We keep losing school and sports hall jobs because we have no panic exit bar of our own. I want one that goes on the inside face of an outward-opening escape door, with its keeper on the frame. Anyone who falls against it has to get out, wherever along its live part they hit. One version must fit left- and right-hand doors. It lives indoors, gets wiped down daily and should last 200,000 openings.

It should take no more than 80 N to open a free door, and no more than 220 N with a crowd pushing 1,000 N on the shut door. The latch has to hold that 1,000 N and reach at least 14 mm past the front of its housing. People will lean on the bar, pull it and hang on it, so allow 400 N in any direction, and it must still release while they do it. At least 400 mm of it should be live. Keep it within 75 mm of the door and under 4 kg, so that one fitter can hold it up. We'll stock one length, at most 1,150 mm with the keeper, which the fitter can shorten to 750 mm with hand tools. Frames are often 1.5 mm out either way, so the latching has to adjust for that. It goes on with 5 mm screws. Our outside trim must work it too: a flat 5 x 2 mm tailpiece that turns 45 degrees either way, and two M5 bolts 110 mm apart, on a line 29 mm nearer the lock edge than the tailpiece.

Plan on 30,000 a year at a works cost under €50. We're a sheet-metal door hardware works. Machining is our bottleneck, so nothing beyond simple drilling jigs, and assembly is by hand with no time to adjust each bar.

---

**Getting out from any point along the pad**

Two loads decide most of this. A child pushing at the far end has 80 N to spend, and a crowd puts 1,000 N on the latch while somebody has 220 N to release it. Everything between hand and latch has to be parallel, low in friction and hard to jam.

A round crossbar on swinging arms is the obvious start. With a 25 mm tube, 35 mm of knuckle room behind it when pressed and 20 mm of stroke, it stands 80 mm off the door, over the 75 allowed. A flat pad sunk in a rail is lower. Hinging that pad at its far end would be cheap, but a push 50 mm from the hinge of a 478 mm pad has 9.6 times less leverage than one at the latch. Even 15 N there becomes about 143 N. So the pad must move parallel to itself.

I hang it on two identical bellcranks, 330 mm apart, and join their short arms with a rod. The long arms are 36 mm and swing from 26 degrees above level to 10 below: 36 x (sin 26 + sin 10) = 22 mm of stroke. The pad's face goes from 62 to 40 mm above the door and stays just above the rail's lips at 39, so a palm can finish the stroke. The arc also carries the pad up to 3.6 mm away from the latch. I leave 6.7 mm before the fixed filler behind it, so 3.1 mm remains.

The rod is 19 x 10 mm aluminium bar, sawn to length with two reamed holes. In steel it would weigh 0.35 kg more. The rail is 1 mm stainless, and 1.5 mm would add 0.48 kg. With both, the bar would pass 4 kg.

A return spring of 1.3 mm wire pushes the pad out. Its rate is about 0.44 N/mm, so squeezed 27.7 mm at rest it gives 12 N, and 22 N at full stroke. Rubber bumpers meet the rod's ends.

Leaning is the nastier case, because a pad pushed sideways can wedge. Nylon plugs in the pad's ends guide it, with 0.6 mm a side between the rail's lips. The pad's skirts are unbroken beside the pivot pins, so no edge can catch there, though their lower edges do pass the rounded ends of the rod's pins. At the head end the rail's mouth could splay, so the base plate inside it has two stays that rise behind the lips with a gap of 0.25 mm. Two hooks under the pad face each other round the crank pins, so it can't be pulled off.

**A latch that lets go under load**

A sliding bolt fails the crowd case. With 1,000 N at the middle of a 14 mm throw and a 40 mm guide, the guide reactions add up to 1,350 N. At a friction of 0.15, guide and plain keeper together drag 350 N. Drawn 14 mm by 20 mm of pad travel, that is about 245 N at the pad.

So the bolt swings. Its holding face is an arc of 36 mm radius about its own pin, and the keeper has a 12 mm roller. The door's load passes through the pin and doesn't turn the bolt. The roller meets the arc 34 degrees from straight below the pin, so 1,000 N on the door is 1,000 / cos 34 = 1,206 N on the bolt. Friction at pin and roller axle then makes about 2.6 Nm. The bolt turns 34 degrees in 18.3 mm of pad travel, which makes that 85 N at the pad on average. With the springs and other friction I expect about 125 N greased, and perhaps 200 N dry.

A lever reaches from the head under the pad. A steel shoe in the pad presses its tail, and its nose lifts a second pin in the bolt. When the door shuts, the roller pushes the bolt in, that pin lifts off the nose and the pad stays still. The trim's tailpiece turns a cam under the same lever. At 38 degrees the cam has drawn the bolt and meets its stop.

The bolt's pin sits in two 3 mm cheeks of a steel latch frame, screwed to a 4 mm chassis. On the pin, 1,206 N in double shear is 31 N/mm². The trim's bolts, 110 mm apart, set the head's two low wings, and the front door screws go there too. All that meets door and frame is symmetric about the long axis, which settles the handing.

**One length for every door**

The rail's tail has no holes behind x = 590 mm, so rail and filler can be sawn anywhere there that leaves room for the end bracket. An end bracket goes on the door first, and its jaw clamps any sawn end with two set screws. An open rail twists when someone leans on the pad, so a steel foot backs it under the pad's rear end. That costs two more door screws, eight in all. Four round holes at the head place the rail, and the others are slots 2 mm longer than wide, so nobody has to fit holes to each other. The keeper's holes are slots as well and move its roller 2 mm either way.

**Making it at 30,000 a year**

That volume pays for dies and rolls, and the cost aim decides where the money goes. Only what shows, and the parts welded inside the pad, is stainless; the hidden sheet is plated steel. One pin serves nine joints, and cranks, pivot brackets and pad brackets are each one stamping used twice.

The rail is punched flat and roll formed, which asks for one section all along. Pad, base plate, chassis, frame, lever, cranks and brackets come from progressive dies, with reliefs at the bends. The bolt is investment cast, since its hubs and hollow would otherwise be milled. Cam and roller are pressed and sintered, the plugs moulded. The head cover is drawn from 1 mm stainless; its two rear top corners are tight, so I plan four draws with two anneals. Pins, rings, screws, bumpers, spacer and the roller's hardened axle are bought.

The head is built first: cam, frame, bolt, lever and latch spring on the chassis. The pivot brackets are welded to the base plate, which takes rod and return spring. The pad comes down on it with its cranks already hooked in, and is lifted 5 mm while the pivot pins go in under its skirt. This unit slides into the rail and is screwed down with the foot; the rail then slides onto the chassis. End bracket, filler, end cap and cover follow.

**Against the brief**

The model that follows doesn't yet have the stronger cranks and pivot brackets, the nylon at the pins or the keeper's third hole, called for below, and mustn't go into production without them.

- Length: met, 1,025 mm with the keeper against 1,150. Shortest: met, about 657 mm against 750, where end bracket and rail foot meet.
- Live length: met, 478 mm against 400. Where a local rule asks for half the leaf, that covers leaves to 956 mm only.
- Projection: met, 63.5 of 75 mm, over the badge. Mass: met as drawn, 3.48 kg with the keeper, which leaves 0.52 of the 4 kg for the stronger parts.
- Latch reach: met, 16.2 mm after rounding the tip, against 14. Adjustment: met, 2 mm either way against 1.5. But the crowd pushes along the slots, where only the screws' grip holds the keeper. It needs a third, round hole to fix it once set, which isn't in the model yet.
- Both hands and 5 mm screws: met, with 5.5 mm holes. Outside trim: met for the bolts, 110 mm apart and 49 - 20 = 29 mm nearer the lock edge than the cam; not shown for the full 45 degrees. The cam stops at 38 degrees, and slots of 2.3 mm would stop even a centred tailpiece at about 41.5. So the cam's slots are 3 mm wide: a tailpiece sitting 0.2 mm off centre still gets 7 degrees of play, 2.5 x sin 7 + cos 7 + 0.2 = 1.5, and can turn 38 + 7 = 45. A centred one gets 12 and still turns the cam 33, enough to draw the bolt clear of the roller. But the bolt holes allow 0.25 mm, less 0.1 of play at the cam, so only 0.05 is left for the trim's own errors. Those must be measured, and the slots widened to suit.
- Free door, 80 N: to be tested; I estimate 35 to 45 N. Pressed at the rear end alone, play lets the pad's ends differ by up to 2.3 mm, which should still draw the bolt past flush.
- Holding 1,000 N and releasing at 220 N: to be tested; the dry estimate leaves little margin. If it fails, the roller's axle, which makes most of the friction, needs a lined bush.
- 400 N in any direction, releasing meanwhile: missed sideways, otherwise to be tested. Sideways at the pad's ends, cranks and pivot brackets start to yield at their skin from about 200 N, and the lips and stays take over. Skirts rubbing on pins could bring the push near 220 N under a hard lean. Cranks and pivot brackets must be thick enough to carry 400 N without yielding, and nylon must keep the skirts off the pins; both have to be worked out, and will cost mass and room inside the pad.
- 200,000 openings: to be tested. Hardened pins and an oil-soaked roller serve it.
- Indoors, wiped daily: to be tested. The bar's metal faces are stainless, but for the end bracket's, which is aluminium. The plated keeper and its bare roller have to be tried with the cleaners used, and become stainless if they rust.
- Machining: met. The pins' heads and grooves are turned, so the pins are bought in finished, 9 x 30,000 = 270,000 a year, which may cost more than making them; the rest needs only saws and drilling jigs. Hand assembly: to be tested, but nothing on the bar needs setting.
- Cost under €50: not costed, which must be done before dies are ordered. The shared pins and stampings, the plated hidden parts and the sawn rod serve it.

Two limits remain. Nothing deadlocks the bolt, so this is an exit latch and no burglar lock. The cover's draw has to be proved in tryout.

design.py (build123d, millimetres) builds the pieces and their assembly, and ends with product, the parts list, where each made piece names the folder of its shop programs. Its other words: bodies: what moves as one, the first standing still; joins: how the copies of a body hold; joints: a tree, each at 0 in the pose drawn; stops: copies that meet at the end of a range; loops: pins that close a linkage; followers: pushed along until they touch; springs: their two ends; order: each copy with the way it comes from, and how far; show: about six seconds of the product at work; stands: false if it is held, hung or bolted down; mounted: what a wall, door or bench holds; along: threaded on before the wire is fixed; carries: the load of its use; yearly: how many are made in a year; spec: the ratings, loads, sizes and flows of such a product.

FILE: design.py
"""Rim panic exit bar, lying on its back: z = 0 is the door's face, x = 0 the front of the latch head."""
from math import asin, atan2, cos, degrees, dist, radians, sin, sqrt

from build123d import *


def polar(r, angle, origin=(0, 0)):
    return origin[0] + r * cos(radians(angle)), origin[1] + r * sin(radians(angle))


def bearing(a, b):
    return degrees(atan2(b[1] - a[1], b[0] - a[0]))


LENGTH = 1000
SIDES = (-1, 1)
TO_FAR, TO_NEAR, TO_END, FLIP = (-90, 0, 0), (90, 0, 0), (0, 90, 0), (180, 0, 0)

# Head cover
HEAD_L, HEAD_W, HEAD_H, COVER_T = 90, 54, 63, 1
WING_L, WING_SPAN, WING_H = 40, 132, 21
SHOULDER_H, HUMP_FOOT, HUMP_TOP, NOSE_R = 35, 46, 44, 29
CORNER_R, EDGE_R = 4, 3
COVER_SCREW = (62, 15)
BADGE_X, BADGE_L, BADGE_W, BADGE_T = 45, 27, 12, 0.5

# Rail, filler and end cap
RAIL_W, RAIL_Z, RAIL_TOP, RAIL_T, LIP_Z = 47, 4, 39, 1, 30
FILLER_X, FILLER_W, FILLER_TOP = 576.5, 43, LIP_Z - 0.2
FILLER_SPRING = 1  # degrees by which the rail's walls press the filler's splayed legs in
CAP_T, CAP_STEP = 1.5, 20
RAIL_X, RAIL_END, FLOOR = HEAD_L + 0.6, LENGTH - CAP_T, RAIL_Z + RAIL_T
FILLER_L = RAIL_END - FILLER_X - 0.2

# Push pad and its plugs
PAD_X, PAD_END, PAD_W, PAD_TOP, PAD_T, PAD_R = 92, 570, 37, 62, 1.2, 1.8
PAD_LIP, CHEEK_L, CHEEK_R = 6, 7, 2
SKIRT_Z, PLUG_Z, PLUG_L, PLUG_T, DRAFT = 30.5, 33, 26, 2, 0.5
BARBS, BARB_L, BARB_H, BARB_OUT = (12.5, 22.5), 5, 3, 0.65
SHOE_L, SHOE_W = 18, 26

# Pivots: all pins are alike
HOLE, PIN_D, GRIP, EYE_R, SIDE_PLAY = 5.1, 4.96, 28, 6, 0.3  # the pin is a 5 h11 shaft
PIN_HEAD_D, PIN_HEAD_H, GROOVE_D, CLIP_T = 7, 1.6, 4, 0.7  # groove for a DIN 6799 4 ring
GROOVE_AT, PIN_L = GRIP + 0.5, GRIP + 2.5
THIN, LINK_T, FRAME_T, PLATE_T = 1.5, 2, 3, RAIL_Z  # sheet of brackets, links, latch frame and door plates

# Pad linkage: 22 of stroke
STATIONS, PIVOT_Z = (165, 495), 31
PAD_ARM, PAD_ANGLE, ROD_ARM, ROD_ANGLE, CRANK_TURN = 36, 26, 16, -75, 36  # the cranks' arms at rest
CRANK_W, CRANK_TOP, CRANK_WEB = GRIP - 2 * (THIN + SIDE_PLAY), 9.5, (14, 28)
BRACKET_L, HOOK_PLAY = 24, 0.3
PAD_LIFT = 5  # until the rod is pinned, the pad swings up so far on its cranks, and the pivot pins go in under its skirt
PIVOT_FOOT, FLANGE_AT, FLANGE_W, PEGS, PEG_D, PEG_H = (-15, 21), 20, 19, (-8, 14), 5, 0.8
BASE_W, BASE_H, BASE_TOP = 44.5, 18, FLOOR + THIN
STAY_L, STAY_RAMP, STAY_TOP = 30, 20, LIP_Z + 6  # the base plate's walls rise behind the rail's lips at the head
ROD_W, ROD_H, ROD_ENDS = 19, 10, (11, 12)
SPRING_AT, SPRING_WIRE, SPRING_D, SPRING_COILS, SPRING_FREE = 15, 1.3, 20, 10, 80
SEAT_D, SEAT_H = 16.5, 3  # spigots for the return spring
BUMPER_D, BUMPER_H, BUMPER_HOLE = 10, 4, 5
SPAN = STATIONS[1] - STATIONS[0]
PAD_PIN, ROD_PIN = polar(PAD_ARM, PAD_ANGLE), polar(ROD_ARM, ROD_ANGLE)
ROD_X, ROD_Z = STATIONS[0] + ROD_PIN[0], PIVOT_Z + ROD_PIN[1]
SPRING_X, SPRING_L = PAD_END - SPRING_AT, PAD_TOP - PAD_T - PLUG_T - BASE_TOP

# Latch
THROW, LATCH_W, LATCH_SLOPE = 16.5, 15, 48
LATCH_AT, LATCH_R, LATCH_WALL, LATCH_TURN = (13, 42), 36, 2.5, 44  # flush at 34, the pad draws it to 41
DRIVE_R, DRIVE_ANGLE = 13, -34
COIL_WIRE, COIL_R, COIL_TURNS, COIL_PITCH, COIL_LEG, COIL_PRELOAD = 2, 7.5, 5, 2.1, 32, 52
LEG_ANGLES, LEG_Y = (149, 144.5), 3.4  # moving leg on the bolt's drive pin, fixed leg under the frame's bridge
LEVER_AT, LEVER_PLAY, TAIL_L, TAIL_R = (53, 30), 0.8, 69, 8
LEVER_W, SPACER_D, SPACER_L = GRIP - 2 * (FRAME_T + LEVER_PLAY), 12, 16
LEVER_WEB, LEVER_RISE, LEVER_WEB_L = (19, -16), 24, 28
FRAME_H, FOOT_X, FOOT_W = 58.5, (4, 33.5), 63
CAM_X, CAM_HUB, CAM_L, CAM_W, CAM_TOP, CAM_TURN = 49, 11, 35, 14, 12, 38
TAILPIECE = (6.5, 3)  # cross slot for the flat 5 x 2 tailpiece of an outside trim, which carries its own cylinder
DRIVE = polar(DRIVE_R, DRIVE_ANGLE, LATCH_AT)
TIP = polar(LATCH_R, -90 - degrees(asin((LATCH_AT[0] + THROW) / LATCH_R)))
LEVER_TURN = bearing(LEVER_AT, DRIVE) - bearing(LEVER_AT, polar(DRIVE_R, DRIVE_ANGLE + LATCH_TURN, LATCH_AT))
SHOE_Z = PAD_TOP - PAD_T - LINK_T

# Roller strike, on the door's frame
ROLLER_D, ROLLER_L, AXLE_D, AXLE_HOLE = 12, GRIP - 2 * (FRAME_T + SIDE_PLAY), 4, 3.97
STRIKE_ANGLE = 34  # where the roller meets the bolt's arc, from straight below its pin
STRIKE_BACK, STRIKE_W, STRIKE_H, STRIKE_HOLES = 11, 42, 26, [(s * 14, 17) for s in SIDES]  # from the roller's axis
STRIKE_TRAVEL = 4  # its slots set the roller to the shut door
ROLLER_AT = polar(LATCH_R + 0.3 + ROLLER_D / 2, -90 - STRIKE_ANGLE, LATCH_AT)

# Fixing to the door
HEAD_DOOR_HOLES = [(x, s * y) for x, y in ((WING_L / 2, 37.5), (82.5, 15.5)) for s in SIDES]
TRIM_HOLES = [(WING_L / 2, s * 55) for s in SIDES]  # for the through bolts of an outside trim
FOOT_DOOR_HOLES, RAIL_FOOT, TONGUE_W = [(586, s * 12) for s in SIDES], (527, 594), 38
END_W, END_L, END_NECK, JAW_L, JAW_Z, POST_T, POST_TOP = 32, 36, 5, 13, (9, 15), 5, 27
END_DOOR_HOLES, END_SCREWS = [(-26, s * 8) for s in SIDES], [(-8, s * 10) for s in SIDES]  # from the rail's end

# Screws
FRAME_SCREWS = [(x, s * 24.5) for x in (10.5, 27) for s in SIDES]
RAIL_SCREWS = [(x, s * 10) for x in (100, 130) for s in SIDES]
BASE_SCREWS = [(x, s * 13) for x in (195, 465) for s in SIDES]
FOOT_SCREWS = [(x, s * 11) for x in (535, 565) for s in SIDES]
CAP_SCREWS = [(s * 7.5, 21.5) for s in SIDES]
M3_CLEAR, M4_CLEAR, M5_CLEAR, M4_SINK, M5_SINK = 3.6, 4.5, 5.5, 9.2, 10.4
SLOT_TRAVEL = 2  # between the centres of a slot's ends in the rail's floor
COLLAR_THREAD, COLLAR_H, LOCK_T = 4, 1.4, 1  # tapped collars of the base plate; lock washers


def rounded(*corners):
    """An outline through corners (x, y) or (x, y, radius)."""
    with BuildSketch() as shape:
        Polygon(*[c[:2] for c in corners], align=None)
        for x, y, r in (c for c in corners if len(c) == 3):
            fillet(shape.vertices().sort_by_distance((x, y, 0))[0], r)
    return shape.sketch


def mirrored(*half):
    """The same, symmetric about the x axis."""
    return rounded(*half, *[(c[0], -c[1], *c[2:]) for c in reversed(half)])


def both_sides(*half):
    """Corners of an outline that is symmetric about the y axis."""
    return [*half, *[(-c[0], *c[1:]) for c in reversed(half)]]


def bent(t, *points, r=None):
    """The section of a sheet along its middle line; the inside radius is one thickness unless given."""
    with BuildSketch() as section:
        with BuildLine():
            FilletPolyline(*points, radius=(r or t) + t / 2)
        trace(line_width=t)
    return section.sketch


def channel(width, t, web, edge, r=None):
    """A U section with the web's outer face at height web and the legs' ends at height edge."""
    y, z = (width - t) / 2, web + (t if edge > web else -t) / 2
    return bent(t, (-y, edge), (-y, z), (y, z), (y, edge), r=r)


def arc_slot(centre, r, start, turn):
    return SlotArc(Edge.make_circle(r, Plane((*centre, 0)), start, start + turn), HOLE, mode=Mode.SUBTRACT)


def cover_form(inset=0):
    """The cover as a solid; inset by its wall, the room inside."""
    with BuildPart() as form:
        with BuildSketch(Plane.XY.offset(-inset)):
            x0, x1, x2, y1, y2 = inset, WING_L - inset, HEAD_L - inset, WING_SPAN / 2 - inset, HEAD_W / 2 - inset
            r = CORNER_R - inset
            add(mirrored((x2, y2, r), (x1, y2, CORNER_R + 1 + inset), (x1, y1, r), (x0, y1, r)))
        extrude(amount=2 * HEAD_H)
        with BuildSketch(Plane.XZ):
            add(rounded((inset, -5), (2 * HEAD_L, -5), (2 * HEAD_L, HEAD_H - inset), (inset, HEAD_H - inset, NOSE_R - inset)))
        extrude(amount=WING_SPAN, both=True, mode=Mode.INTERSECT)
        with BuildSketch(Plane.YZ.offset(-5)):
            foot = (HUMP_FOOT / 2, SHOULDER_H)
            wing = polar(60, bearing(foot, (WING_SPAN / 2, WING_H)), foot)
            hump = polar(40, bearing(foot, (HUMP_TOP / 2, HEAD_H)), foot)
            add(rounded(*both_sides((wing[0], -10), wing, (*foot, 2), hump)))
            if inset:
                offset(amount=-inset)
        extrude(amount=2 * HEAD_L, mode=Mode.INTERSECT)
        creases = []
        for edge in form.edges().filter_by(lambda e: e.center().Z > 1):
            a, b = (f.normal_at(edge @ 0.5) for f in form.faces() if edge in f.edges())
            if a.dot(b) < 0.99:
                creases.append(edge)
        fillet(creases, EDGE_R - inset)
    return form.part


def cover_windows():
    """Outlines (y, z, radius) of the bolt's window in front, and of the chassis's and lever's behind."""
    bolt, tongue, lever = LATCH_W / 2 + 0.75, TONGUE_W / 2 + 3.2, LEVER_W / 2 + 1.5
    front = [(bolt, -2), (bolt, LATCH_AT[1] + 1.5, 1)]
    back = [(tongue, -2), (tongue, PLATE_T + 0.5, 1), (lever, PLATE_T + 0.5, 1), (lever, 48, 2)]
    return both_sides(*front), both_sides(*back)


def make_head_cover():
    with BuildPart() as cover:
        add(cover_form())
        add(cover_form(COVER_T), mode=Mode.SUBTRACT)
        for x, window in zip((0, HEAD_L), cover_windows()):
            with BuildSketch(Plane.YZ.offset(x)):
                add(rounded(*window))
            extrude(amount=8, both=True, mode=Mode.SUBTRACT)
        with BuildSketch(Plane.XZ), Locations(COVER_SCREW):
            Circle(M3_CLEAR / 2)
        extrude(amount=HEAD_W, both=True, mode=Mode.SUBTRACT)
    return cover.part


def make_badge():
    with BuildPart() as badge:
        with BuildSketch():
            Ellipse(BADGE_W / 2, BADGE_L / 2)
        extrude(amount=BADGE_T)
    return badge.part


def make_chassis():
    x, z = COVER_SCREW
    width = HEAD_W - 2 * COVER_T - 0.4
    y, hip, tip = width / 2 - 2 * PLATE_T - 1.5, RAIL_W / 2 - 0.5, WING_SPAN / 2 - 2
    with BuildPart() as chassis:
        with BuildSketch(Plane.YZ.offset(x)):
            add(channel(width, PLATE_T, 0, z + 7))
        extrude(amount=7, both=True)
        fillet(chassis.edges().filter_by(Axis.Y).group_by(Axis.Z)[-1], 3)
        with BuildSketch():
            add(mirrored((RAIL_SCREWS[-1][0] + 9, TONGUE_W / 2, 5), (HEAD_L + 3, TONGUE_W / 2, 4), (HEAD_L - 3, hip, 3), (x + 13, hip, 2),
                         (x + 13, y, 2), (WING_L - 2, y, 4), (WING_L - 2, tip, 4), (2, tip, 4)))
        extrude(amount=PLATE_T)
        with Locations(*FRAME_SCREWS):
            Hole(4 / 2, 2 * PLATE_T)
        with Locations(*[Location((*p, 0), FLIP) for p in RAIL_SCREWS]):
            CounterSinkHole(M4_CLEAR / 2, M4_SINK / 2, PLATE_T, 90)
        with Locations(*HEAD_DOOR_HOLES, *TRIM_HOLES):
            Hole(M5_CLEAR / 2, 2 * PLATE_T)
        with Locations((CAM_X, 0)):
            Hole(CAM_HUB / 2, 2 * PLATE_T)
        with BuildSketch(Plane.XZ), Locations(COVER_SCREW):
            Circle(3 / 2)
        extrude(amount=HEAD_W, both=True, mode=Mode.SUBTRACT)
    return chassis.part


def make_latch_frame():
    """A hat section. Its arches hold the trim cam square on the chassis, and their rear edges stop it."""
    (x0, x1), knee, arch, eaves = FOOT_X, PLATE_T + 2 * FRAME_T, CAM_TOP + 0.2, FRAME_H - 2 * FRAME_T - 2
    lobe = polar((CAM_L - CAM_W) / 2, 90 - CAM_TURN, (CAM_X, 0))
    toe = lobe[0] + sqrt((CAM_W / 2) ** 2 - (GRIP / 2 - FRAME_T - lobe[1]) ** 2)
    y, z = (GRIP - FRAME_T) / 2, PLATE_T + FRAME_T / 2
    with BuildPart() as frame:
        with BuildSketch(Plane.YZ):
            add(channel(GRIP, FRAME_T, FRAME_H, PLATE_T))
        extrude(amount=HEAD_L)
        with BuildSketch(Plane.XZ):
            add(rounded((x0, knee), (x1, knee), (x1, arch, 2), (toe - 3.5, arch, 1), (toe - 3.5, arch + 3, 1.5), (toe, arch + 3, 1.5),
                        (toe, PLATE_T, 1.5), (toe + 7, PLATE_T, 1.5),
                        (toe + 7, 36, 8), (46, eaves, 2), (46, FRAME_H), (22, FRAME_H), (22, eaves, 1.5), (9, eaves, 5), (x0, 43, 5)))
            with Locations(LATCH_AT, LEVER_AT):
                Circle(HOLE / 2, mode=Mode.SUBTRACT)
            arc_slot(LATCH_AT, DRIVE_R, DRIVE_ANGLE, LATCH_TURN)
        extrude(amount=GRIP, both=True, mode=Mode.INTERSECT)
        with BuildSketch(Plane.YZ.offset(x0)):
            for s in SIDES:
                add(bent(FRAME_T, (s * y, knee + 1), (s * y, z), (s * FOOT_W / 2, z)))
        extrude(amount=x1 - x0)
        fillet(frame.edges().filter_by(Axis.Z).filter_by(lambda e: abs(e.center().Y) > FOOT_W / 2 - 0.1), 3)
        with Locations(*FRAME_SCREWS):
            Hole(M4_CLEAR / 2, knee)
    return frame.part


def latch_pocket():
    """What is cored out between the bolt's side walls."""
    with BuildPart() as pocket:
        with BuildSketch(Plane.XZ) as side:
            Circle(LATCH_R - LATCH_WALL)
            Rectangle(2 * LATCH_R, 2 * (LATCH_R - LATCH_WALL), align=(Align.MIN, Align.CENTER))
            with Locations(polar(LATCH_WALL, LATCH_SLOPE - 90, TIP)):
                Rectangle(300, 100, LATCH_SLOPE, (Align.CENTER, Align.MIN), Mode.SUBTRACT)
            fillet(side.vertices().sort_by(Axis.X)[0], 1.5)
        extrude(amount=LATCH_W / 2 - LATCH_WALL, both=True)
        fillet(pocket.faces().filter_by(Axis.Y).edges(), 0.6)
    return pocket.part


def latch_casting():
    """A swinging bolt: its holding face is an arc about the pin, so the door's load doesn't turn it."""
    crown, tail, heel = polar(40, LATCH_SLOPE, TIP), (20, -6.5), polar(LATCH_R, -98)
    with BuildPart() as bolt:
        with BuildSketch(Plane.XZ) as side:
            with BuildLine():
                Polyline(TIP, crown, tail, heel)
                RadiusArc(heel, TIP, LATCH_R)
            make_face()
            for corner, r in ((TIP, 1), (crown, 3), (tail, 6), (heel, 1.5)):
                fillet(side.vertices().sort_by_distance((*corner, 0))[0], r)
        extrude(amount=LATCH_W / 2, both=True)
        with BuildSketch(Plane.XZ):
            Circle(5)
        extrude(amount=GRIP / 2 - FRAME_T - SIDE_PLAY, both=True)
        fillet(bolt.edges().filter_by(GeomType.CIRCLE).filter_by(lambda e: e.is_closed and abs(e.center().Y) < LATCH_W / 2 + 0.1), 0.6)
        add(latch_pocket(), mode=Mode.SUBTRACT)
    return bolt.part


def make_latch_bolt():
    with BuildPart() as bolt:
        add(latch_casting())
        with BuildSketch(Plane.XZ), Locations((0, 0), polar(DRIVE_R, DRIVE_ANGLE)):
            Circle(HOLE / 2)
        extrude(amount=GRIP, both=True, mode=Mode.SUBTRACT)
    return bolt.part


def latch_spring_path():
    """Moving leg, coils about z, fixed leg."""
    start = LEG_ANGLES[0] + 90
    height = COIL_PITCH * (COIL_TURNS + (LEG_ANGLES[1] - 90 - start) / 360)
    coil = Pos(0, 0, -LEG_Y) * Rot(0, 0, start) * Edge.make_helix(COIL_PITCH, height, COIL_R)
    moving, fixed = (Vector(polar(COIL_LEG, angle)) for angle in LEG_ANGLES)
    return Wire([Edge.make_line(coil @ 0 + moving, coil @ 0), coil, Edge.make_line(coil @ 1, coil @ 1 + fixed)])


def make_latch_spring():
    path = latch_spring_path()
    with BuildPart() as spring:
        with BuildSketch(Plane(path @ 0, z_dir=path % 0)):
            Circle(COIL_WIRE / 2)
        sweep(path=path)
    return spring.part


def make_operating_lever():
    """The pad presses its tail, or the trim cam its legs; its nose lifts the bolt's drive pin."""
    aim, reach = bearing(LEVER_AT, DRIVE), dist(LEVER_AT, DRIVE)
    root, nose = (polar(reach + d, aim, polar(HOLE / 2, aim + 90)) for d in (-5, 4))
    tail = (TAIL_L, SHOE_Z - TAIL_R - LEVER_AT[1])
    leg, sole = CAM_X - CAM_W / 2 - 0.3 - LEVER_AT[0], PLATE_T + 1.5 - LEVER_AT[1]
    web, rise, step = LEVER_WEB, LEVER_RISE, 2 * LINK_T + 1.5
    web_end = polar(LEVER_WEB_L, rise, web)
    with BuildPart() as lever:
        with BuildSketch(Plane((web[0], 0, web[1]), x_dir=(0, 1, 0), z_dir=(cos(radians(rise)), 0, sin(radians(rise))))):
            add(channel(LEVER_W, LINK_T, 0, 60))
        extrude(amount=80, both=True)
        with BuildSketch(Plane.XZ):
            add(rounded((leg - 8, sole, 3), (leg, sole, 1), (leg, -15, 2), (*polar(step, rise + 90, web), 1), polar(1, rise - 90, web),
                        polar(1, rise - 90, web_end), (*polar(step, rise + 90, web_end), 1), polar(TAIL_R, -60, tail), polar(TAIL_R, 130, tail),
                        (45, 14, 15), (4, 7, 20), (-16, 8, 6), (*root, 2), (*nose, 1), (*polar(6, aim + 90, nose), 2), (leg - 9, -7, 4)))
            with Locations(tail):
                Circle(TAIL_R)
            Circle(HOLE / 2, mode=Mode.SUBTRACT)
        extrude(amount=GRIP, both=True, mode=Mode.INTERSECT)
    return lever.part


def make_trim_cam():
    with BuildPart() as cam:
        with BuildSketch(Plane.XY.offset(PLATE_T)):
            SlotOverall(CAM_L, CAM_W, 90)
        extrude(amount=CAM_TOP - PLATE_T)
        with BuildSketch(Plane.XY.offset(0.3)):
            Circle(CAM_HUB / 2 - 0.1)
        extrude(amount=PLATE_T)
        with BuildSketch():
            for turn in (0, 90):
                RectangleRounded(*TAILPIECE, 0.4, turn)
        extrude(amount=CAM_TOP, mode=Mode.SUBTRACT)
    return cam.part


def make_strike():
    """A plate for the door's stop, with two ears that carry the roller."""
    ear, inner, neck = ROLLER_D / 2 - 0.5, GRIP / 2 - FRAME_T, GRIP / 2 - 2 * FRAME_T - 1.5
    with BuildPart() as strike:
        with BuildSketch(Plane.YX):
            add(rounded(*both_sides((inner, FRAME_T - STRIKE_BACK, FRAME_T), (inner, ear), (GRIP / 2, ear), (GRIP / 2, -STRIKE_BACK, 2 * FRAME_T))))
        extrude(amount=ear, both=True)
        fillet(strike.edges().filter_by(Axis.Y).group_by(Axis.X)[-1], ear - 0.5)
        with BuildSketch(Plane.YZ.offset(-STRIKE_BACK)):
            add(rounded(*both_sides((neck, 0), (neck, ear + 3.5, 1.5), (STRIKE_W / 2, ear + 3.5, 3), (STRIKE_W / 2, STRIKE_H, 3))))
            with Locations(*STRIKE_HOLES):
                SlotCenterToCenter(STRIKE_TRAVEL, M5_CLEAR, 90, mode=Mode.SUBTRACT)
        extrude(amount=FRAME_T)
        with BuildSketch(Plane.XZ):
            Circle(AXLE_HOLE / 2)
        extrude(amount=GRIP, both=True, mode=Mode.SUBTRACT)
    return strike.part


def make_roller():
    return sleeve(ROLLER_D, AXLE_D + 0.1, ROLLER_L)


def rail_slots():
    """Slots (x, y, width) along the rail's floor take up errors of pitch; the round holes at the head place it.
    The tail behind the rail foot is plain, and is sawn to suit the door."""
    return [(*p, M4_CLEAR) for p in BASE_SCREWS + FOOT_SCREWS] + [(*p, M5_CLEAR) for p in FOOT_DOOR_HOLES]


def make_rail():
    y, top = (RAIL_W - RAIL_T) / 2, RAIL_TOP - 2 * RAIL_T
    with BuildPart() as rail:
        with BuildSketch(Plane.YZ.offset(RAIL_X)):
            add(channel(RAIL_W, RAIL_T, RAIL_Z, top))
            with BuildLine():
                for s in SIDES:
                    lip = ThreePointArc((s * y, top), (s * (y - 1.5 * RAIL_T), top + 1.5 * RAIL_T), (s * (y - 3 * RAIL_T), top))
                    Line(lip @ 1, ((lip @ 1).X, LIP_Z))
            trace(line_width=RAIL_T)
        extrude(amount=RAIL_END - RAIL_X)
        with BuildSketch(Plane.XY.offset(RAIL_Z)):
            with Locations(*RAIL_SCREWS):
                Circle(M4_CLEAR / 2)
            for *centre, width in rail_slots():
                with Locations(tuple(centre)):
                    SlotCenterToCenter(SLOT_TRAVEL, width)
        extrude(amount=RAIL_T, mode=Mode.SUBTRACT)
    return rail.part


def make_filler():
    """Its legs are splayed, and spring against the rail's walls."""
    top, shoulder, toe = FILLER_TOP - RAIL_T / 2, (FILLER_W - RAIL_T) / 2, RAIL_W / 2 - 1.5 * RAIL_T
    with BuildPart() as filler:
        with BuildSketch(Plane.YZ):
            add(bent(RAIL_T, *both_sides((toe, FLOOR + RAIL_T), (shoulder, top))))
        extrude(amount=FILLER_L)
    return filler.part

def make_rail_foot():
    """Backs the rail on the door under the pad's rear end, so that a load on the pad doesn't twist it."""
    with BuildPart() as foot:
        with BuildSketch():
            add(mirrored(*[(x, TONGUE_W / 2, 4) for x in reversed(RAIL_FOOT)]))
        extrude(amount=PLATE_T)
        with Locations(*[Location((*p, 0), FLIP) for p in FOOT_SCREWS]):
            CounterSinkHole(M4_CLEAR / 2, M4_SINK / 2, PLATE_T, 90)
        with Locations(*FOOT_DOOR_HOLES):
            Hole(M5_CLEAR / 2, PLATE_T)
    return foot.part

def end_profile():
    """Foot, neck, jaw and the post for the end cap; x = 0 is the rail's end."""
    low, high = JAW_Z
    return rounded((-END_L, 0, 0.5), (END_NECK, 0, 0.5), (END_NECK, high, 2), (0, high, 0.4), (0, POST_TOP, 1), (-POST_T, POST_TOP, 1), (-POST_T, high, 0.5),
                   (-JAW_L, high, 1), (-JAW_L, low, 1), (0.4, low, 1.5), (0.4, PLATE_T, 0.4), (-END_L, PLATE_T, 2))


def make_end_bracket():
    """Screwed to the door first. Any sawn end of the rail slides into its jaw, where two set screws clamp the floor."""
    with BuildPart() as bracket:
        with BuildSketch(Plane.XZ):
            add(end_profile())
        extrude(amount=END_W / 2, both=True)
        with Locations(*[(*p, PLATE_T) for p in END_DOOR_HOLES]):
            CounterSinkHole(M5_CLEAR / 2, M5_SINK / 2, PLATE_T, 90)
        with BuildSketch(Plane.XY.offset(JAW_Z[0])), Locations(*END_SCREWS):
            Circle(3 / 2)
        extrude(amount=JAW_Z[1] - JAW_Z[0], mode=Mode.SUBTRACT)
        with BuildSketch(Plane.YZ), Locations(*CAP_SCREWS):
            Circle(3 / 2)
        extrude(amount=-POST_T, mode=Mode.SUBTRACT)
    return bracket.part


def end_cap_outline():
    """Its upper half covers the rail's lips; the lower half straddles the end bracket's neck."""
    leg, neck, arch = RAIL_W / 2 - 2, END_W / 2 + 0.4, JAW_Z[1] + 0.6
    return rounded(*both_sides((RAIL_W / 2, RAIL_TOP, 2), (RAIL_W / 2, CAP_STEP, 1), (leg, CAP_STEP, 0.9), (leg, RAIL_Z, 1), (neck, RAIL_Z, 1), (neck, arch, 0.8)))


def make_end_cap():
    with BuildPart() as cap:
        with BuildSketch(Plane.YZ):
            add(end_cap_outline())
            with Locations(*CAP_SCREWS):
                Circle(M3_CLEAR / 2, mode=Mode.SUBTRACT)
        extrude(amount=CAP_T)
    return cap.part


def make_push_pad():
    bend, end, z = PAD_R + PAD_T, PAD_END - PLUG_T, PAD_TOP - PAD_T / 2
    start, cheek, lip = PAD_X + bend + 0.8, PAD_X + CHEEK_L, PAD_TOP - PAD_LIP
    with BuildPart() as pad:
        with BuildSketch(Plane.YZ.offset(start)):
            add(channel(PAD_W, PAD_T, PAD_TOP, SKIRT_Z, PAD_R))
        extrude(amount=end - start)
        with BuildSketch(Plane.XZ):
            add(rounded((start, lip, 1), (cheek, lip, CHEEK_R), (cheek, SKIRT_Z, 1), (end, SKIRT_Z, 1), (end, PAD_TOP), (start, PAD_TOP)))
            with Locations(*[(x, PLUG_Z - 0.15) for barb in BARBS for x in (PAD_X + barb, PAD_END - barb)]):
                RectangleRounded(BARB_L + 0.6, BARB_H + 0.8, 0.3, align=(Align.CENTER, Align.MIN), mode=Mode.SUBTRACT)
        extrude(amount=PAD_W, both=True, mode=Mode.INTERSECT)
        with BuildSketch(Plane.XZ):
            add(bent(PAD_T, (start + 1, z), (PAD_X + PAD_T / 2, z), (PAD_X + PAD_T / 2, lip), r=PAD_R))
        extrude(amount=PAD_W / 2 - bend - 0.8, both=True)
    return pad.part


def make_pad_shoe():
    """The pad presses the operating lever through this plate."""
    with BuildPart() as shoe:
        with BuildSketch():
            RectangleRounded(SHOE_L, SHOE_W, 2, align=(Align.MIN, Align.CENTER))
        extrude(amount=LINK_T)
    return shoe.part


def plug_room(start):
    """The hollow of a plug, open below and at the inner end."""
    with BuildPart() as room:
        with BuildSketch(), Locations((start + PLUG_T, 0)):
            Rectangle(PLUG_L + 5, PAD_W - 2 * (PAD_T + PLUG_T), align=(Align.MIN, Align.CENTER))
        extrude(amount=PAD_TOP - PAD_T - PLUG_T - PLUG_Z, taper=DRAFT)
        fillet(room.edges().filter_by(lambda e: 1 < e.center().Z and e.center().X < PLUG_L), 0.8)
    return room.part


def plug(start, flange_l, flange_top):
    """Snaps into the pad from below. Its flange stands proud of the pad's sides and guides it between the rail's lips."""
    half = PAD_W / 2 - PAD_T - 0.05
    with BuildPart() as flange:
        with BuildSketch(), Locations((start, 0)):
            Rectangle(flange_l, PAD_W + 0.8, align=(Align.MIN, Align.CENTER))
        extrude(amount=flange_top - PLUG_Z, taper=DRAFT)
        top = flange.edges().group_by(Axis.Z)[-1]
        if flange_top == PAD_TOP:
            fillet(top.filter_by(Axis.X), PAD_R + PAD_T)
        else:
            fillet(top.sort_by(Axis.X)[-1], CHEEK_R - 0.3)
    with BuildPart() as body:
        with BuildSketch(), Locations((start + 0.5, 0)):
            Rectangle(PLUG_L - start - 0.5, 2 * half, align=(Align.MIN, Align.CENTER))
        extrude(amount=PAD_TOP - PAD_T - PLUG_Z, taper=DRAFT)
        fillet(body.edges().group_by(Axis.Z)[-1].sort_by(Axis.X)[:3], PAD_R)
        add(flange.part)
        with BuildSketch(*[Plane.YZ.offset(x) for x in BARBS]):
            Trapezoid(2 * (half + BARB_OUT), BARB_H, 77, align=(Align.CENTER, Align.MIN))
        extrude(amount=BARB_L / 2, both=True)
    return body.part


def front_room():
    """With a notch in the end wall for the operating lever."""
    with BuildPart() as room:
        add(plug_room(PAD_T + 0.25))
        with BuildSketch(Plane.YZ) as notch:
            Trapezoid(LEVER_W + 6, PAD_TOP - PAD_LIP - 1 - PLUG_Z, 87, align=(Align.CENTER, Align.MIN))
            fillet(notch.vertices().group_by(Axis.Y)[-1], 1.5)
        extrude(amount=CHEEK_L)
    return room.part


def make_front_plug():
    with BuildPart() as front:
        add(plug(PAD_T + 0.25, CHEEK_L - PAD_T - 0.55, PAD_TOP - PAD_LIP - 0.35))
        add(front_room(), mode=Mode.SUBTRACT)
    return front.part


def make_rear_plug():
    """Its end wall reaches below the filler's face, so no edge passes another there. The return spring sits on a spigot under its roof."""
    wall, roof = PLUG_T - 0.05, PAD_TOP - PAD_T - PLUG_T - PLUG_Z
    with BuildPart() as rear:
        add(plug(0, wall, PAD_TOP))
        add(plug_room(0), mode=Mode.SUBTRACT)
        with BuildSketch():
            Rectangle(wall, PAD_W + 0.8, align=(Align.MIN, Align.CENTER))
        extrude(amount=FILLER_TOP - 0.5 - PLUG_Z, taper=DRAFT)
        with BuildSketch(Plane.XY.offset(roof)), Locations((SPRING_AT, 0)):
            Circle(SEAT_D / 2)
        extrude(amount=-1.5 * SEAT_H, taper=3)
        with BuildSketch(Plane.XY.offset(roof)), Locations((SPRING_AT, 0)):
            Circle(SEAT_D / 2 - 1.5)
        extrude(amount=-1.5 * SEAT_H, taper=-DRAFT, mode=Mode.SUBTRACT)
    return rear.part


def make_pad_bracket():
    """Hooks over a crank's pin. The two hooks face each other, so the pad is captive, and their play takes up any error of pitch."""
    top, x, low, mouth = PAD_TOP - PAD_T - PIVOT_Z - PAD_PIN[1], BRACKET_L / 2, -1.5 * EYE_R, EYE_R + 1
    with BuildPart() as bracket:
        with BuildSketch(Plane.YZ):
            add(channel(GRIP, THIN, top, low))
        extrude(amount=x, both=True)
        with BuildSketch(Plane.XZ):
            add(rounded((mouth, low, 3), (mouth, -HOLE / 2, 1), (-HOLE / 2 - HOOK_PLAY, -HOLE / 2, 2.5), (-HOLE / 2 - HOOK_PLAY, HOLE / 2, 2.5),
                        (mouth, HOLE / 2, 2), (x, top - 7, 3), (x, top), (-x, top), (-x, low, 6)))
        extrude(amount=GRIP, both=True, mode=Mode.INTERSECT)
    return bracket.part


def make_pivot_bracket():
    """Its flange carries a bumper for the rod's end. Behind the rubber, the ends of its slots stop the rod's pin."""
    floor, (x0, x1), reach = BASE_TOP - PIVOT_Z, PIVOT_FOOT, CRANK_TURN - 90 - ROD_ANGLE
    x, z = -FLANGE_AT - THIN / 2, floor + THIN / 2
    with BuildPart() as bracket:
        with BuildSketch(Plane.YZ):
            add(channel(GRIP, THIN, floor, EYE_R))
        extrude(amount=x1, both=True)
        with BuildSketch(Plane.XZ):
            add(rounded((x0, floor), (x1, floor), (x1, floor + 7, 5), (4, EYE_R, 5), (-4, EYE_R, 5), (x0, -13, 5)))
            Circle(HOLE / 2, mode=Mode.SUBTRACT)
            arc_slot((0, 0), ROD_ARM, 270 - reach, 2 * reach)
        extrude(amount=GRIP, both=True, mode=Mode.INTERSECT)
        with BuildSketch(Plane.XZ):
            add(bent(THIN, (x0 + 1, z), (x, z), (x, ROD_PIN[1] + EYE_R)))
        extrude(amount=FLANGE_W / 2, both=True)
        fillet(bracket.edges().filter_by(Axis.X).filter_by(lambda e: e.center().X < -FLANGE_AT).group_by(Axis.Z)[-1], 3)
        with BuildSketch(Plane.YZ.offset(x)), Locations((0, ROD_PIN[1])):
            Circle(BUMPER_HOLE / 2)
        extrude(amount=THIN, both=True, mode=Mode.SUBTRACT)
        with Locations(*[(peg, 0, z) for peg in PEGS]):
            Hole((PEG_D + 0.1) / 2, THIN)
    return bracket.part


def make_bellcrank():
    """Two legs and a short web; the pad arm lies along x."""
    eye, (x0, x1), edge = polar(ROD_ARM, ROD_ANGLE - PAD_ANGLE), CRANK_WEB, CRANK_TOP - 2 * LINK_T - 1.2
    with BuildPart() as crank:
        with BuildSketch(*[Plane.XZ.offset(s * (CRANK_W - LINK_T) / 2) for s in SIDES]):
            add(rounded((0, edge), (x0, edge, 1), (x0, edge + 1.2), (x1, edge + 1.2), (x1, edge, 1), (PAD_ARM, edge), (PAD_ARM, -EYE_R),
                        (10, -9, 10), polar(EYE_R, -35, eye), polar(EYE_R, 170, eye), polar(EYE_R, 170)))
            with Locations((0, 0), (PAD_ARM, 0), eye):
                Circle(EYE_R)
                Circle(HOLE / 2, mode=Mode.SUBTRACT)
        extrude(amount=LINK_T / 2, both=True)
        with BuildSketch(Plane.YZ.offset(x0)):
            add(channel(CRANK_W, LINK_T, CRANK_TOP, edge))
        extrude(amount=x1 - x0)
    return crank.part


def make_action_rod():
    """A straight flat bar that fills the cranks' forks and keeps them in step."""
    with BuildPart() as rod:
        with BuildSketch(Plane.XZ):
            with Locations((-ROD_ENDS[0], 0)):
                Rectangle(SPAN + sum(ROD_ENDS), ROD_H, align=(Align.MIN, Align.CENTER))
            with Locations((0, 0), (SPAN, 0)):
                Circle(HOLE / 2, mode=Mode.SUBTRACT)
        extrude(amount=ROD_W / 2, both=True)
    return rod.part


def make_base_plate():
    """A channel that carries the cranks' moments. Pegs place the pivot brackets, a collar the return spring; its walls' ends stop the filler.
    Two stays back the rail's open mouth, so that the pad keeps to its track when someone leans on it."""
    pegs = [(x - s * peg, 0) for x, s in zip(STATIONS, SIDES) for peg in PEGS]
    standing, wall, stay = (Align.CENTER, Align.CENTER, Align.MIN), FLOOR + BASE_H, RAIL_X + STAY_L
    with BuildPart() as base:
        with BuildSketch(Plane.YZ.offset(RAIL_X)):
            add(channel(BASE_W, THIN, FLOOR, STAY_TOP))
        extrude(amount=FILLER_X - RAIL_X)
        with BuildSketch(Plane.XZ):
            add(rounded((RAIL_X, FLOOR), (FILLER_X, FLOOR), (FILLER_X, wall, 1.5), (stay + STAY_RAMP, wall, 5), (stay, STAY_TOP, 5), (RAIL_X, STAY_TOP, 1.5)))
        extrude(amount=BASE_W, both=True, mode=Mode.INTERSECT)
        with BuildSketch(Plane.XZ), Locations((ROD_X, ROD_Z), (ROD_X + SPAN, ROD_Z)):  # ways in for the rod's pins
            Circle(PIN_HEAD_D / 2 + 0.5)
        extrude(amount=BASE_W, both=True, mode=Mode.SUBTRACT)
        with BuildSketch(), Locations(*[(x + ROD_PIN[0] / 2, GRIP / 2 + 0.25) for x in STATIONS]):  # ways in for the rings and their tool
            RectangleRounded(16, 3.5, 1)
        extrude(amount=BASE_TOP, mode=Mode.SUBTRACT)
        for places, bore, high in ((RAIL_SCREWS + BASE_SCREWS + FOOT_SCREWS, COLLAR_THREAD, COLLAR_H), ([(SPRING_X, 0)], SEAT_D - THIN, SEAT_H)):
            with Locations(*[(*p, BASE_TOP) for p in places]):
                Cylinder((bore + THIN) / 2, high, align=standing)
                Hole(bore / 2, BASE_H)
        with Locations(*[(*p, BASE_TOP) for p in pegs]):
            Cylinder(PEG_D / 2, PEG_H, align=standing)
        with Locations(*[(*p, FLOOR) for p in pegs]):
            Cylinder(PEG_D / 2, PEG_H, align=standing, mode=Mode.SUBTRACT)
    return base.part


def make_pin():
    with BuildPart() as pin:
        with BuildSketch(Plane.XZ):
            r, head, groove, end = PIN_D / 2, PIN_HEAD_D / 2, GROOVE_D / 2, GROOVE_AT + CLIP_T + 0.05
            add(rounded((0, -PIN_HEAD_H), (head, -PIN_HEAD_H, 0.5), (head, 0, 0.2), (r, 0, 0.2), (r, GROOVE_AT), (groove, GROOVE_AT),
                        (groove, end), (r, end), (r, PIN_L, 0.5), (0, PIN_L)))
        revolve()
    return pin.part


def sleeve(outer, bore, length):
    with BuildPart() as ring:
        with BuildSketch():
            Circle(outer / 2)
            Circle(bore / 2, mode=Mode.SUBTRACT)
        extrude(amount=length)
    return ring.part


def make_return_spring():
    return sleeve(SPRING_D, SPRING_D - 2 * SPRING_WIRE, SPRING_L)


def make_clip():
    with BuildPart() as clip:
        add(sleeve(9, GROOVE_D, CLIP_T))
        Box(9, 3.3, 2, align=(Align.MIN, Align.CENTER, Align.CENTER), mode=Mode.SUBTRACT)
    return clip.part


def make_bumper():
    """A push-in bumper: head, neck and barb."""
    head, neck = BUMPER_D / 2, BUMPER_HOLE / 2
    with BuildPart() as bumper:
        with BuildSketch(Plane.XZ):
            add(rounded((0, BUMPER_H), (head, BUMPER_H, 1), (head, 0), (neck, 0), (neck, -THIN), (neck + 0.7, -THIN), (neck - 0.7, -THIN - 3), (0, -THIN - 3)))
        revolve()
    return bumper.part


def make_axle():
    with BuildPart() as axle:
        Cylinder(AXLE_D / 2, GRIP)
        chamfer(axle.edges().filter_by(GeomType.CIRCLE), 0.4)
    return axle.part


def make_screw(d, length):
    """ISO 7045 pan head."""
    head, high = {3: (5.6, 2.4), 4: (8, 3.1)}[d]
    with BuildPart() as screw:
        with BuildSketch(Plane.XZ):
            add(rounded((0, -length), (d / 2, -length), (d / 2, 0), (head / 2, 0), (head / 2, high, 0.6 * high), (0, high)))
        revolve()
        with BuildSketch(Plane.XY.offset(high)):
            for turn in (0, 90):
                Rectangle(d, d / 5, turn)
        extrude(amount=-0.55 * high, mode=Mode.SUBTRACT)
    return screw.part


def make_socket_screw(d, length, key, head=0):
    """ISO 10642 with a countersunk head, or ISO 4026 without one."""
    with BuildPart() as screw:
        Cylinder(d / 2, length, align=(Align.CENTER, Align.CENTER, Align.MAX))
        if head:
            Cone(d / 2, head / 2, (head - d) / 2, align=(Align.CENTER, Align.CENTER, Align.MAX))
        with BuildSketch():
            RegularPolygon(key / 2, 6, major_radius=False)
        extrude(amount=-2, mode=Mode.SUBTRACT)
    return screw.part


def at(point, y=0):
    """A point of the side view in space."""
    return [point[0], y, point[1]]


PINS = [LATCH_AT, DRIVE, LEVER_AT] + [(x + dx, PIVOT_Z + dz) for x in STATIONS for dx, dz in ((0, 0), ROD_PIN, PAD_PIN)]
FROM_BELOW = (4, 5, 7, 8)  # pins whose rings go on through the base plate

if __name__ == "__main__":
    crank, pivot_bracket, pad_bracket = make_bellcrank(), make_pivot_bracket(), make_pad_bracket()
    pin, clip, bumper, lock_washer = make_pin(), make_clip(), make_bumper(), sleeve(9, 4.3, LOCK_T)
    frame_screw, base_screw, cover_screw = make_screw(4, 8), make_screw(4, 6), make_screw(3, 6)
    rail_screw, set_screw = make_socket_screw(4, 8, 2.5, 8.96), make_socket_screw(3, 10, 1.5)
    assembly = Compound(children=[
        Location((0, 0, 0)) * make_chassis(),  # Chassis-1
        Location((0, 0, 0)) * make_head_cover(),  # Head cover-1
        Location((BADGE_X, 0, HEAD_H)) * make_badge(),  # Badge-1
        Location((0, 0, 0)) * make_latch_frame(),  # Latch frame-1
        Location(at(LATCH_AT)) * make_latch_bolt(),  # Latch bolt-1
        Location(at(LEVER_AT), TO_NEAR) * make_latch_spring(),  # Latch spring-1
        Location(at(LEVER_AT, -SPACER_L / 2), TO_FAR) * sleeve(SPACER_D, 5.3, SPACER_L),  # Spacer-1
        Location(at(LEVER_AT)) * make_operating_lever(),  # Operating lever-1
        Location((CAM_X, 0, 0)) * make_trim_cam(),  # Trim cam-1
        Location(at(ROLLER_AT)) * make_strike(),  # Strike-1
        Location(at(ROLLER_AT, -ROLLER_L / 2), TO_FAR) * make_roller(),  # Roller-1
        Location(at(ROLLER_AT), TO_FAR) * make_axle(),  # Roller axle-1
        Location((0, 0, 0)) * make_rail(),  # Rail-1
        Location((0, 0, 0)) * make_rail_foot(),  # Rail foot-1
        Location((RAIL_END - FILLER_L, 0, 0)) * make_filler(),  # Filler-1
        Location((RAIL_END, 0, 0)) * make_end_bracket(),  # End bracket-1
        Location((RAIL_END, 0, 0)) * make_end_cap(),  # End cap-1
        Location((0, 0, 0)) * make_push_pad(),  # Push pad-1
        Location((PAD_X + PLUG_L + 0.5, 0, SHOE_Z)) * make_pad_shoe(),  # Pad shoe-1
        Location((PAD_X, 0, PLUG_Z)) * make_front_plug(),  # Front plug-1
        Location((PAD_END, 0, PLUG_Z), (0, 0, 180)) * make_rear_plug(),  # Rear plug-1
        Location((0, 0, 0)) * make_base_plate(),  # Base plate-1
        Location((ROD_X, 0, ROD_Z)) * make_action_rod(),  # Action rod-1
        Location((SPRING_X, 0, BASE_TOP)) * make_return_spring(),  # Return spring-1
        *[Location((x + s * FLANGE_AT, 0, ROD_Z), (0, -90 * s, 0)) * bumper for x, s in zip(STATIONS, SIDES)],  # Bumper
        *[Location((x, 0, PIVOT_Z), (0, 0, turn)) * pivot_bracket for x, turn in zip(STATIONS, (0, 180))],  # Pivot bracket
        *[Location((x, 0, PIVOT_Z), (0, -PAD_ANGLE, 0)) * crank for x in STATIONS],  # Bellcrank
        *[Location(at(p), (0, 0, turn)) * pad_bracket for p, turn in zip(PINS[5::3], (0, 180))],  # Pad bracket
        *[Location(at(p, -GRIP / 2), TO_FAR) * pin for p in PINS],  # Pin
        *[Location(at(p, GROOVE_AT + 0.025 - GRIP / 2), (-90, 0, -90 * (n in FROM_BELOW))) * clip for n, p in enumerate(PINS, 1)],  # Retaining ring
        *[Location((*p, PLATE_T + FRAME_T)) * lock_washer for p in FRAME_SCREWS],  # Lock washer
        *[Location((*p, PLATE_T + FRAME_T + LOCK_T)) * frame_screw for p in FRAME_SCREWS],  # Frame screw
        *[Location((*p, 0.12), FLIP) * rail_screw for p in RAIL_SCREWS + FOOT_SCREWS],  # Rail screw
        *[Location((*p, RAIL_Z), FLIP) * base_screw for p in BASE_SCREWS],  # Base screw
        *[Location((RAIL_END + x, y, FLOOR + 10)) * set_screw for x, y in END_SCREWS],  # Set screw
        *[Location(at(COVER_SCREW, s * HEAD_W / 2), (-90 * s, 0, 0)) * cover_screw for s in SIDES],  # Cover screw
        *[Location((LENGTH, *p), TO_END) * cover_screw for p in CAP_SCREWS],  # Cover screw
    ])


def copies(name, *numbers):
    return [f"{name}-{n}" for n in numbers]


def made(name, material, finish):
    return {name: {"folder": name.lower().replace(" ", "_"), "material": material, "finish": finish}}


def put(names, way=None, travel=0):
    return {"put": names, "from": way, "travel": travel} if way else {"put": names}


def pinned(*numbers, **how):
    """Pins go in from the near side; their rings are pushed on from the front or from below."""
    way = [[0, 0, -40]] if numbers[0] in FROM_BELOW else [[-8, 0, 0], [0, 30, 0]]
    return [put(copies("Pin", *numbers), NEAR, 50) | how, {"put": copies("Retaining ring", *numbers), "path": way}]


STAINLESS, SATIN, ZINC = "stainless steel 304", "brushed stainless steel", "zinc steel"
S355 = "structural steel S355"  # the cold-forming grade S355MC
UP, DOWN, NEAR, FAR, FRONT, BACK = [0, 0, 1], [0, 0, -1], [0, -1, 0], [0, 1, 0], [-1, 0, 0], [1, 0, 0]
PAD = ["Push pad-1", "Pad shoe-1", "Front plug-1", "Rear plug-1", *copies("Pad bracket", 1, 2)]
LEG_TIPS = [tuple((Location(at(LEVER_AT), TO_NEAR) * latch_spring_path()) @ end) for end in (0, 1)]
BOLT_LOAD = {"newtons": 1100 / cos(radians(STRIKE_ANGLE)), "at": at(polar(LATCH_R, -90 - STRIKE_ANGLE, LATCH_AT))}  # 1100 N on the door, met square to the bolt's arc

product = {
    "name": "Rim panic exit bar",
    "yearly": 30000,

    "pieces": {
        **made("Head cover", STAINLESS, SATIN), **made("Rail", STAINLESS, SATIN), **made("Filler", STAINLESS, SATIN),
        **made("Push pad", STAINLESS, SATIN), **made("End cap", STAINLESS, SATIN), **made("Latch bolt", STAINLESS, SATIN),
        **made("Pad bracket", STAINLESS, "stainless steel"), **made("Pad shoe", STAINLESS, "stainless steel"), **made("Badge", "PET", "white plastic"),
        **made("Front plug", "PA6", "black plastic"), **made("Rear plug", "PA6", "black plastic"),
        **made("Chassis", "mild steel S235", ZINC), **made("Rail foot", "mild steel S235", ZINC), **made("Base plate", S355, ZINC),
        **made("Latch frame", S355, ZINC), **made("Operating lever", S355, ZINC), **made("Strike", S355, ZINC),
        **made("Bellcrank", S355, ZINC), **made("Pivot bracket", S355, ZINC),
        **made("End bracket", "aluminium 6061-T6", "aluminium"), **made("Action rod", "aluminium 6061-T6", "aluminium"),
        **made("Trim cam", "sintered steel", "blackened steel"), **made("Roller", "sintered steel", "steel"),
        "Pin": {"bought": "case-hardened headed pin 5 h11 x 30.5 with a ring groove, turned to drawing", "material": "case-hardening steel 16MnCr5", "finish": ZINC, "grams": 5.05},
        **made("Latch spring", "spring steel", "blackened steel"), **made("Return spring", "spring steel", "blackened steel"),
        "Retaining ring": {"bought": "DIN6799 4"},
        "Roller axle": {"bought": "hardened dowel pin ISO 8734, 4 x 28", "material": "bearing steel 100Cr6", "finish": "steel", "grams": 2.7},
        "Bumper": {"bought": "push-in rubber bumper 10 x 4 for a 5 hole in 1.5 sheet", "material": "rubber NBR", "finish": "black rubber", "grams": 0.5},
        "Spacer": {"bought": "steel spacer 12 x 5.3 x 16", "material": "free-cutting steel 11SMnPb30", "finish": ZINC, "grams": 11},
        "Lock washer": {"bought": "conical spring washer DIN 6796, 4.3 x 9 x 1", "material": "spring steel", "finish": "blackened steel", "grams": 0.4},  # drawn pressed flat
        "Frame screw": {"bought": "ISO7045 M4x8"},  # class 8.8
        "Rail screw": {"bought": "ISO10642 M4x8"},  # with a locking patch
        "Base screw": {"bought": "ISO7045 M4x6"},  # with a locking patch
        "Set screw": {"bought": "ISO4026 M3x10"},  # with a locking patch
        "Cover screw": {"bought": "ISO7045 M3x6", "finish": "stainless steel"},  # A2 with a locking patch
    },
    "bodies": {
        "frame": ["Chassis-1"],
        "front crank": ["Bellcrank-1", "Pin-6", "Retaining ring-6"],
        "rear crank": ["Bellcrank-2", "Pin-9", "Retaining ring-9"],
        "pad": PAD,
        "rod": ["Action rod-1", *copies("Pin", 5, 8), *copies("Retaining ring", 5, 8)],
        "lever": ["Operating lever-1"],
        "bolt": ["Latch bolt-1", "Pin-2", "Retaining ring-2"],
        "cam": ["Trim cam-1"],
        "roller": ["Roller-1"],
    },
    "joins": [
        *[[name, "Base plate-1", "weld"] for name in copies("Pivot bracket", 1, 2)],  # four spot welds each, made before plating
        *[[name, "Push pad-1", "weld"] for name in ("Pad shoe-1", *copies("Pad bracket", 1, 2))],  # spot welds with a flat electrode on the face, which is brushed afterwards
        *[[name, "Push pad-1", "snap"] for name in ("Front plug-1", "Rear plug-1")],
        *[[f"Bumper-{n}", f"Pivot bracket-{n}", "snap"] for n in (1, 2)],
        ["Roller axle-1", "Strike-1", "press"],
        ["Badge-1", "Head cover-1", "glue"],  # self-adhesive
    ],
    "joints": [  # all pivots are greased
        {"name": "push", "type": "hinge", "on": "frame", "moves": "front crank", "at": at(PINS[3]), "axis": FAR, "range": [0, CRANK_TURN]},
        {"name": "rear crank", "type": "hinge", "on": "frame", "moves": "rear crank", "at": at(PINS[6]), "axis": FAR, "range": [0, CRANK_TURN]},
        {"name": "pad", "type": "hinge", "on": "front crank", "moves": "pad", "at": at(PINS[5]), "axis": NEAR, "range": [0, CRANK_TURN]},
        {"name": "rod", "type": "hinge", "on": "front crank", "moves": "rod", "at": at(PINS[4]), "axis": NEAR, "range": [0, CRANK_TURN]},
        {"name": "lever", "type": "hinge", "on": "frame", "moves": "lever", "at": at(LEVER_AT), "axis": FAR, "range": [0, LEVER_TURN]},
        {"name": "bolt", "type": "hinge", "on": "frame", "moves": "bolt", "at": at(LATCH_AT), "axis": NEAR, "range": [0, LATCH_TURN]},
        {"name": "key", "type": "hinge", "on": "frame", "moves": "cam", "at": [CAM_X, 0, 0], "axis": UP, "range": [-CAM_TURN, CAM_TURN]},
        {"name": "roller", "type": "hinge", "on": "frame", "moves": "roller", "at": at(ROLLER_AT), "axis": FAR},
    ],
    "loops": [
        {"between": ["pad", "rear crank"], "at": at(PINS[8]), "axis": NEAR, "type": "slot", "along": BACK},
        {"between": ["rod", "rear crank"], "at": at(PINS[7]), "axis": NEAR},
    ],
    "followers": [
        {"joint": "lever", "between": ["Operating lever-1", "Pad shoe-1", "Trim cam-1"], "toward": -1},  # returned by the latch spring, through the drive pin
        {"joint": "bolt", "between": ["Pin-2", "Operating lever-1"], "toward": -1},  # as the door shuts, the roller also pushes it in, clear of the lever
    ],
    "stops": [
        {"joint": "push", "at": 0, "between": ["Action rod-1", "Bumper-2"]},
        {"joint": "push", "at": CRANK_TURN, "between": ["Pin-5", "Pivot bracket-1"]},
        *[{"joint": "bolt", "at": end, "between": ["Pin-2", "Latch frame-1"]} for end in (0, LATCH_TURN)],
        *[{"joint": "key", "at": s * CAM_TURN, "between": ["Trim cam-1", "Latch frame-1"]} for s in SIDES],
    ],
    "springs": [
        {"copy": "Return spring-1", "from": ["frame", [SPRING_X, 0, BASE_TOP]], "to": ["pad", [SPRING_X, 0, BASE_TOP + SPRING_L]]},
        {"copy": "Latch spring-1", "from": ["frame", LEG_TIPS[1]], "to": ["bolt", LEG_TIPS[0]]},
    ],
    "order": [
        put(["Chassis-1"]), put(["Trim cam-1"], UP, 20), put(["Latch frame-1"], UP, 30),
        put(copies("Lock washer", 1, 2, 3, 4), UP, 60), put(copies("Frame screw", 1, 2, 3, 4), UP, 60),
        put(["Latch bolt-1"], FRONT, 60), *pinned(1), {"put": ["Operating lever-1"], "path": [[0, 0, 7.5], [80, 0, 0]]}, *pinned(2),
        {"group": "coil", "steps": [put(["Latch spring-1"]), put(["Spacer-1"], NEAR, 30)]},
        {"put": ["@coil"], "path": [[26, 0, 0], [0, 0, 50]]}, *pinned(3),  # pushing it home winds it up
        {"group": "linkage", "steps": [
            put(["Base plate-1"]), put(copies("Pivot bracket", 1, 2), UP, 40),
            {"put": ["Bumper-1"], "path": [[6, 0, 0], [0, 0, 40]]}, {"put": ["Bumper-2"], "path": [[-6, 0, 0], [0, 0, 40]]},
            put(["Action rod-1"], UP, 40), put(["Return spring-1"], UP, 30),
            {"group": "pad", "steps": [
                put(["Push pad-1"]), put(["Pad shoe-1", *copies("Pad bracket", 1, 2)], DOWN, 40), put(["Front plug-1", "Rear plug-1"], DOWN, 40),
                {"group": "front crank", "steps": [put(["Bellcrank-1"]), *pinned(6)]}, {"put": ["@front crank"], "path": [[16, 0, 0], [0, 0, -40]]},
                {"group": "rear crank", "steps": [put(["Bellcrank-2"]), *pinned(9)]}, {"put": ["@rear crank"], "path": [[-16, 0, 0], [0, 0, -40]]}]},
            put(["@pad"], UP, 60), *pinned(4, 7, aside={name: [0, 0, PAD_LIFT] for name in PAD}), *pinned(5, 8)]},
        {"group": "bar", "steps": [
            put(["Rail-1"]), put(["@linkage"], FRONT, 540), put(copies("Base screw", 1, 2, 3, 4), DOWN, 15),
            put(["Rail foot-1"], DOWN, 15), put(copies("Rail screw", 5, 6, 7, 8), DOWN, 15)]},
        {"put": ["@bar"], "path": [[0, 0, 7], [60, 0, 0]]}, put(copies("Rail screw", 1, 2, 3, 4), DOWN, 15),
        put(["End bracket-1"], BACK, 45), put(copies("Set screw", 1, 2), UP, 40),  # on site the bracket is on the door already and the bar is slid into it
        put(["Filler-1"], BACK, 430), put(["End cap-1"], BACK, 20), put(copies("Cover screw", 3, 4), BACK, 15),
        put(["Head cover-1"], UP, 70), put(["Cover screw-1"], NEAR, 50), put(["Cover screw-2"], FAR, 50), put(["Badge-1"], UP, 10),
        {"group": "strike", "steps": [put(["Strike-1"]), put(["Roller-1"], BACK, 20), put(["Roller axle-1"], NEAR, 35)]}, put(["@strike"], FRONT, 30),
    ],
    "show": [
        {"move": {"push": CRANK_TURN}, "seconds": 1.2}, {"move": {"push": 0}, "seconds": 0.8},
        {"move": {"key": CAM_TURN}, "seconds": 1.2}, {"move": {"key": 0}, "seconds": 0.8},
        {"move": {"push": CRANK_TURN}, "seconds": 1.2}, {"move": {"push": 0}, "seconds": 0.8},
    ],
    "carries": [{"on": ["Push pad-1"], "newtons": 220}],
    "spec": {
        "size": [RAIL_END + END_NECK - ROLLER_AT[0] + STRIKE_BACK, WING_SPAN, HEAD_H],
        "work": [{"drive": "push", "by": "hand", "out": "bolt", "travel": 34, "newtons": 3000}],  # drag of roller and latch pin at a friction of 0.15, with 1100 N on the door
        "loads": [
            {"on": "Latch bolt-1", "way": at(polar(1, 90 - STRIKE_ANGLE)), **BOLT_LOAD},
            {"on": "Roller-1", "way": at(polar(-1, 90 - STRIKE_ANGLE)), **BOLT_LOAD},
            {"on": "Push pad-1", "newtons": 500, "way": DOWN},  # a hand's full force
            *[{"on": "Push pad-1", "newtons": 500, "way": way, "at": [(PAD_X + PAD_END) / 2, 0, PAD_TOP]} for way in (UP, NEAR)],  # pulling and leaning, at mid-length
        ],
    },
    "stands": False,
    "mounted": ["Chassis-1", "Rail foot-1", "End bracket-1", "Strike-1"],  # by ten 5 mm screws chosen for door and frame, which are left out
}
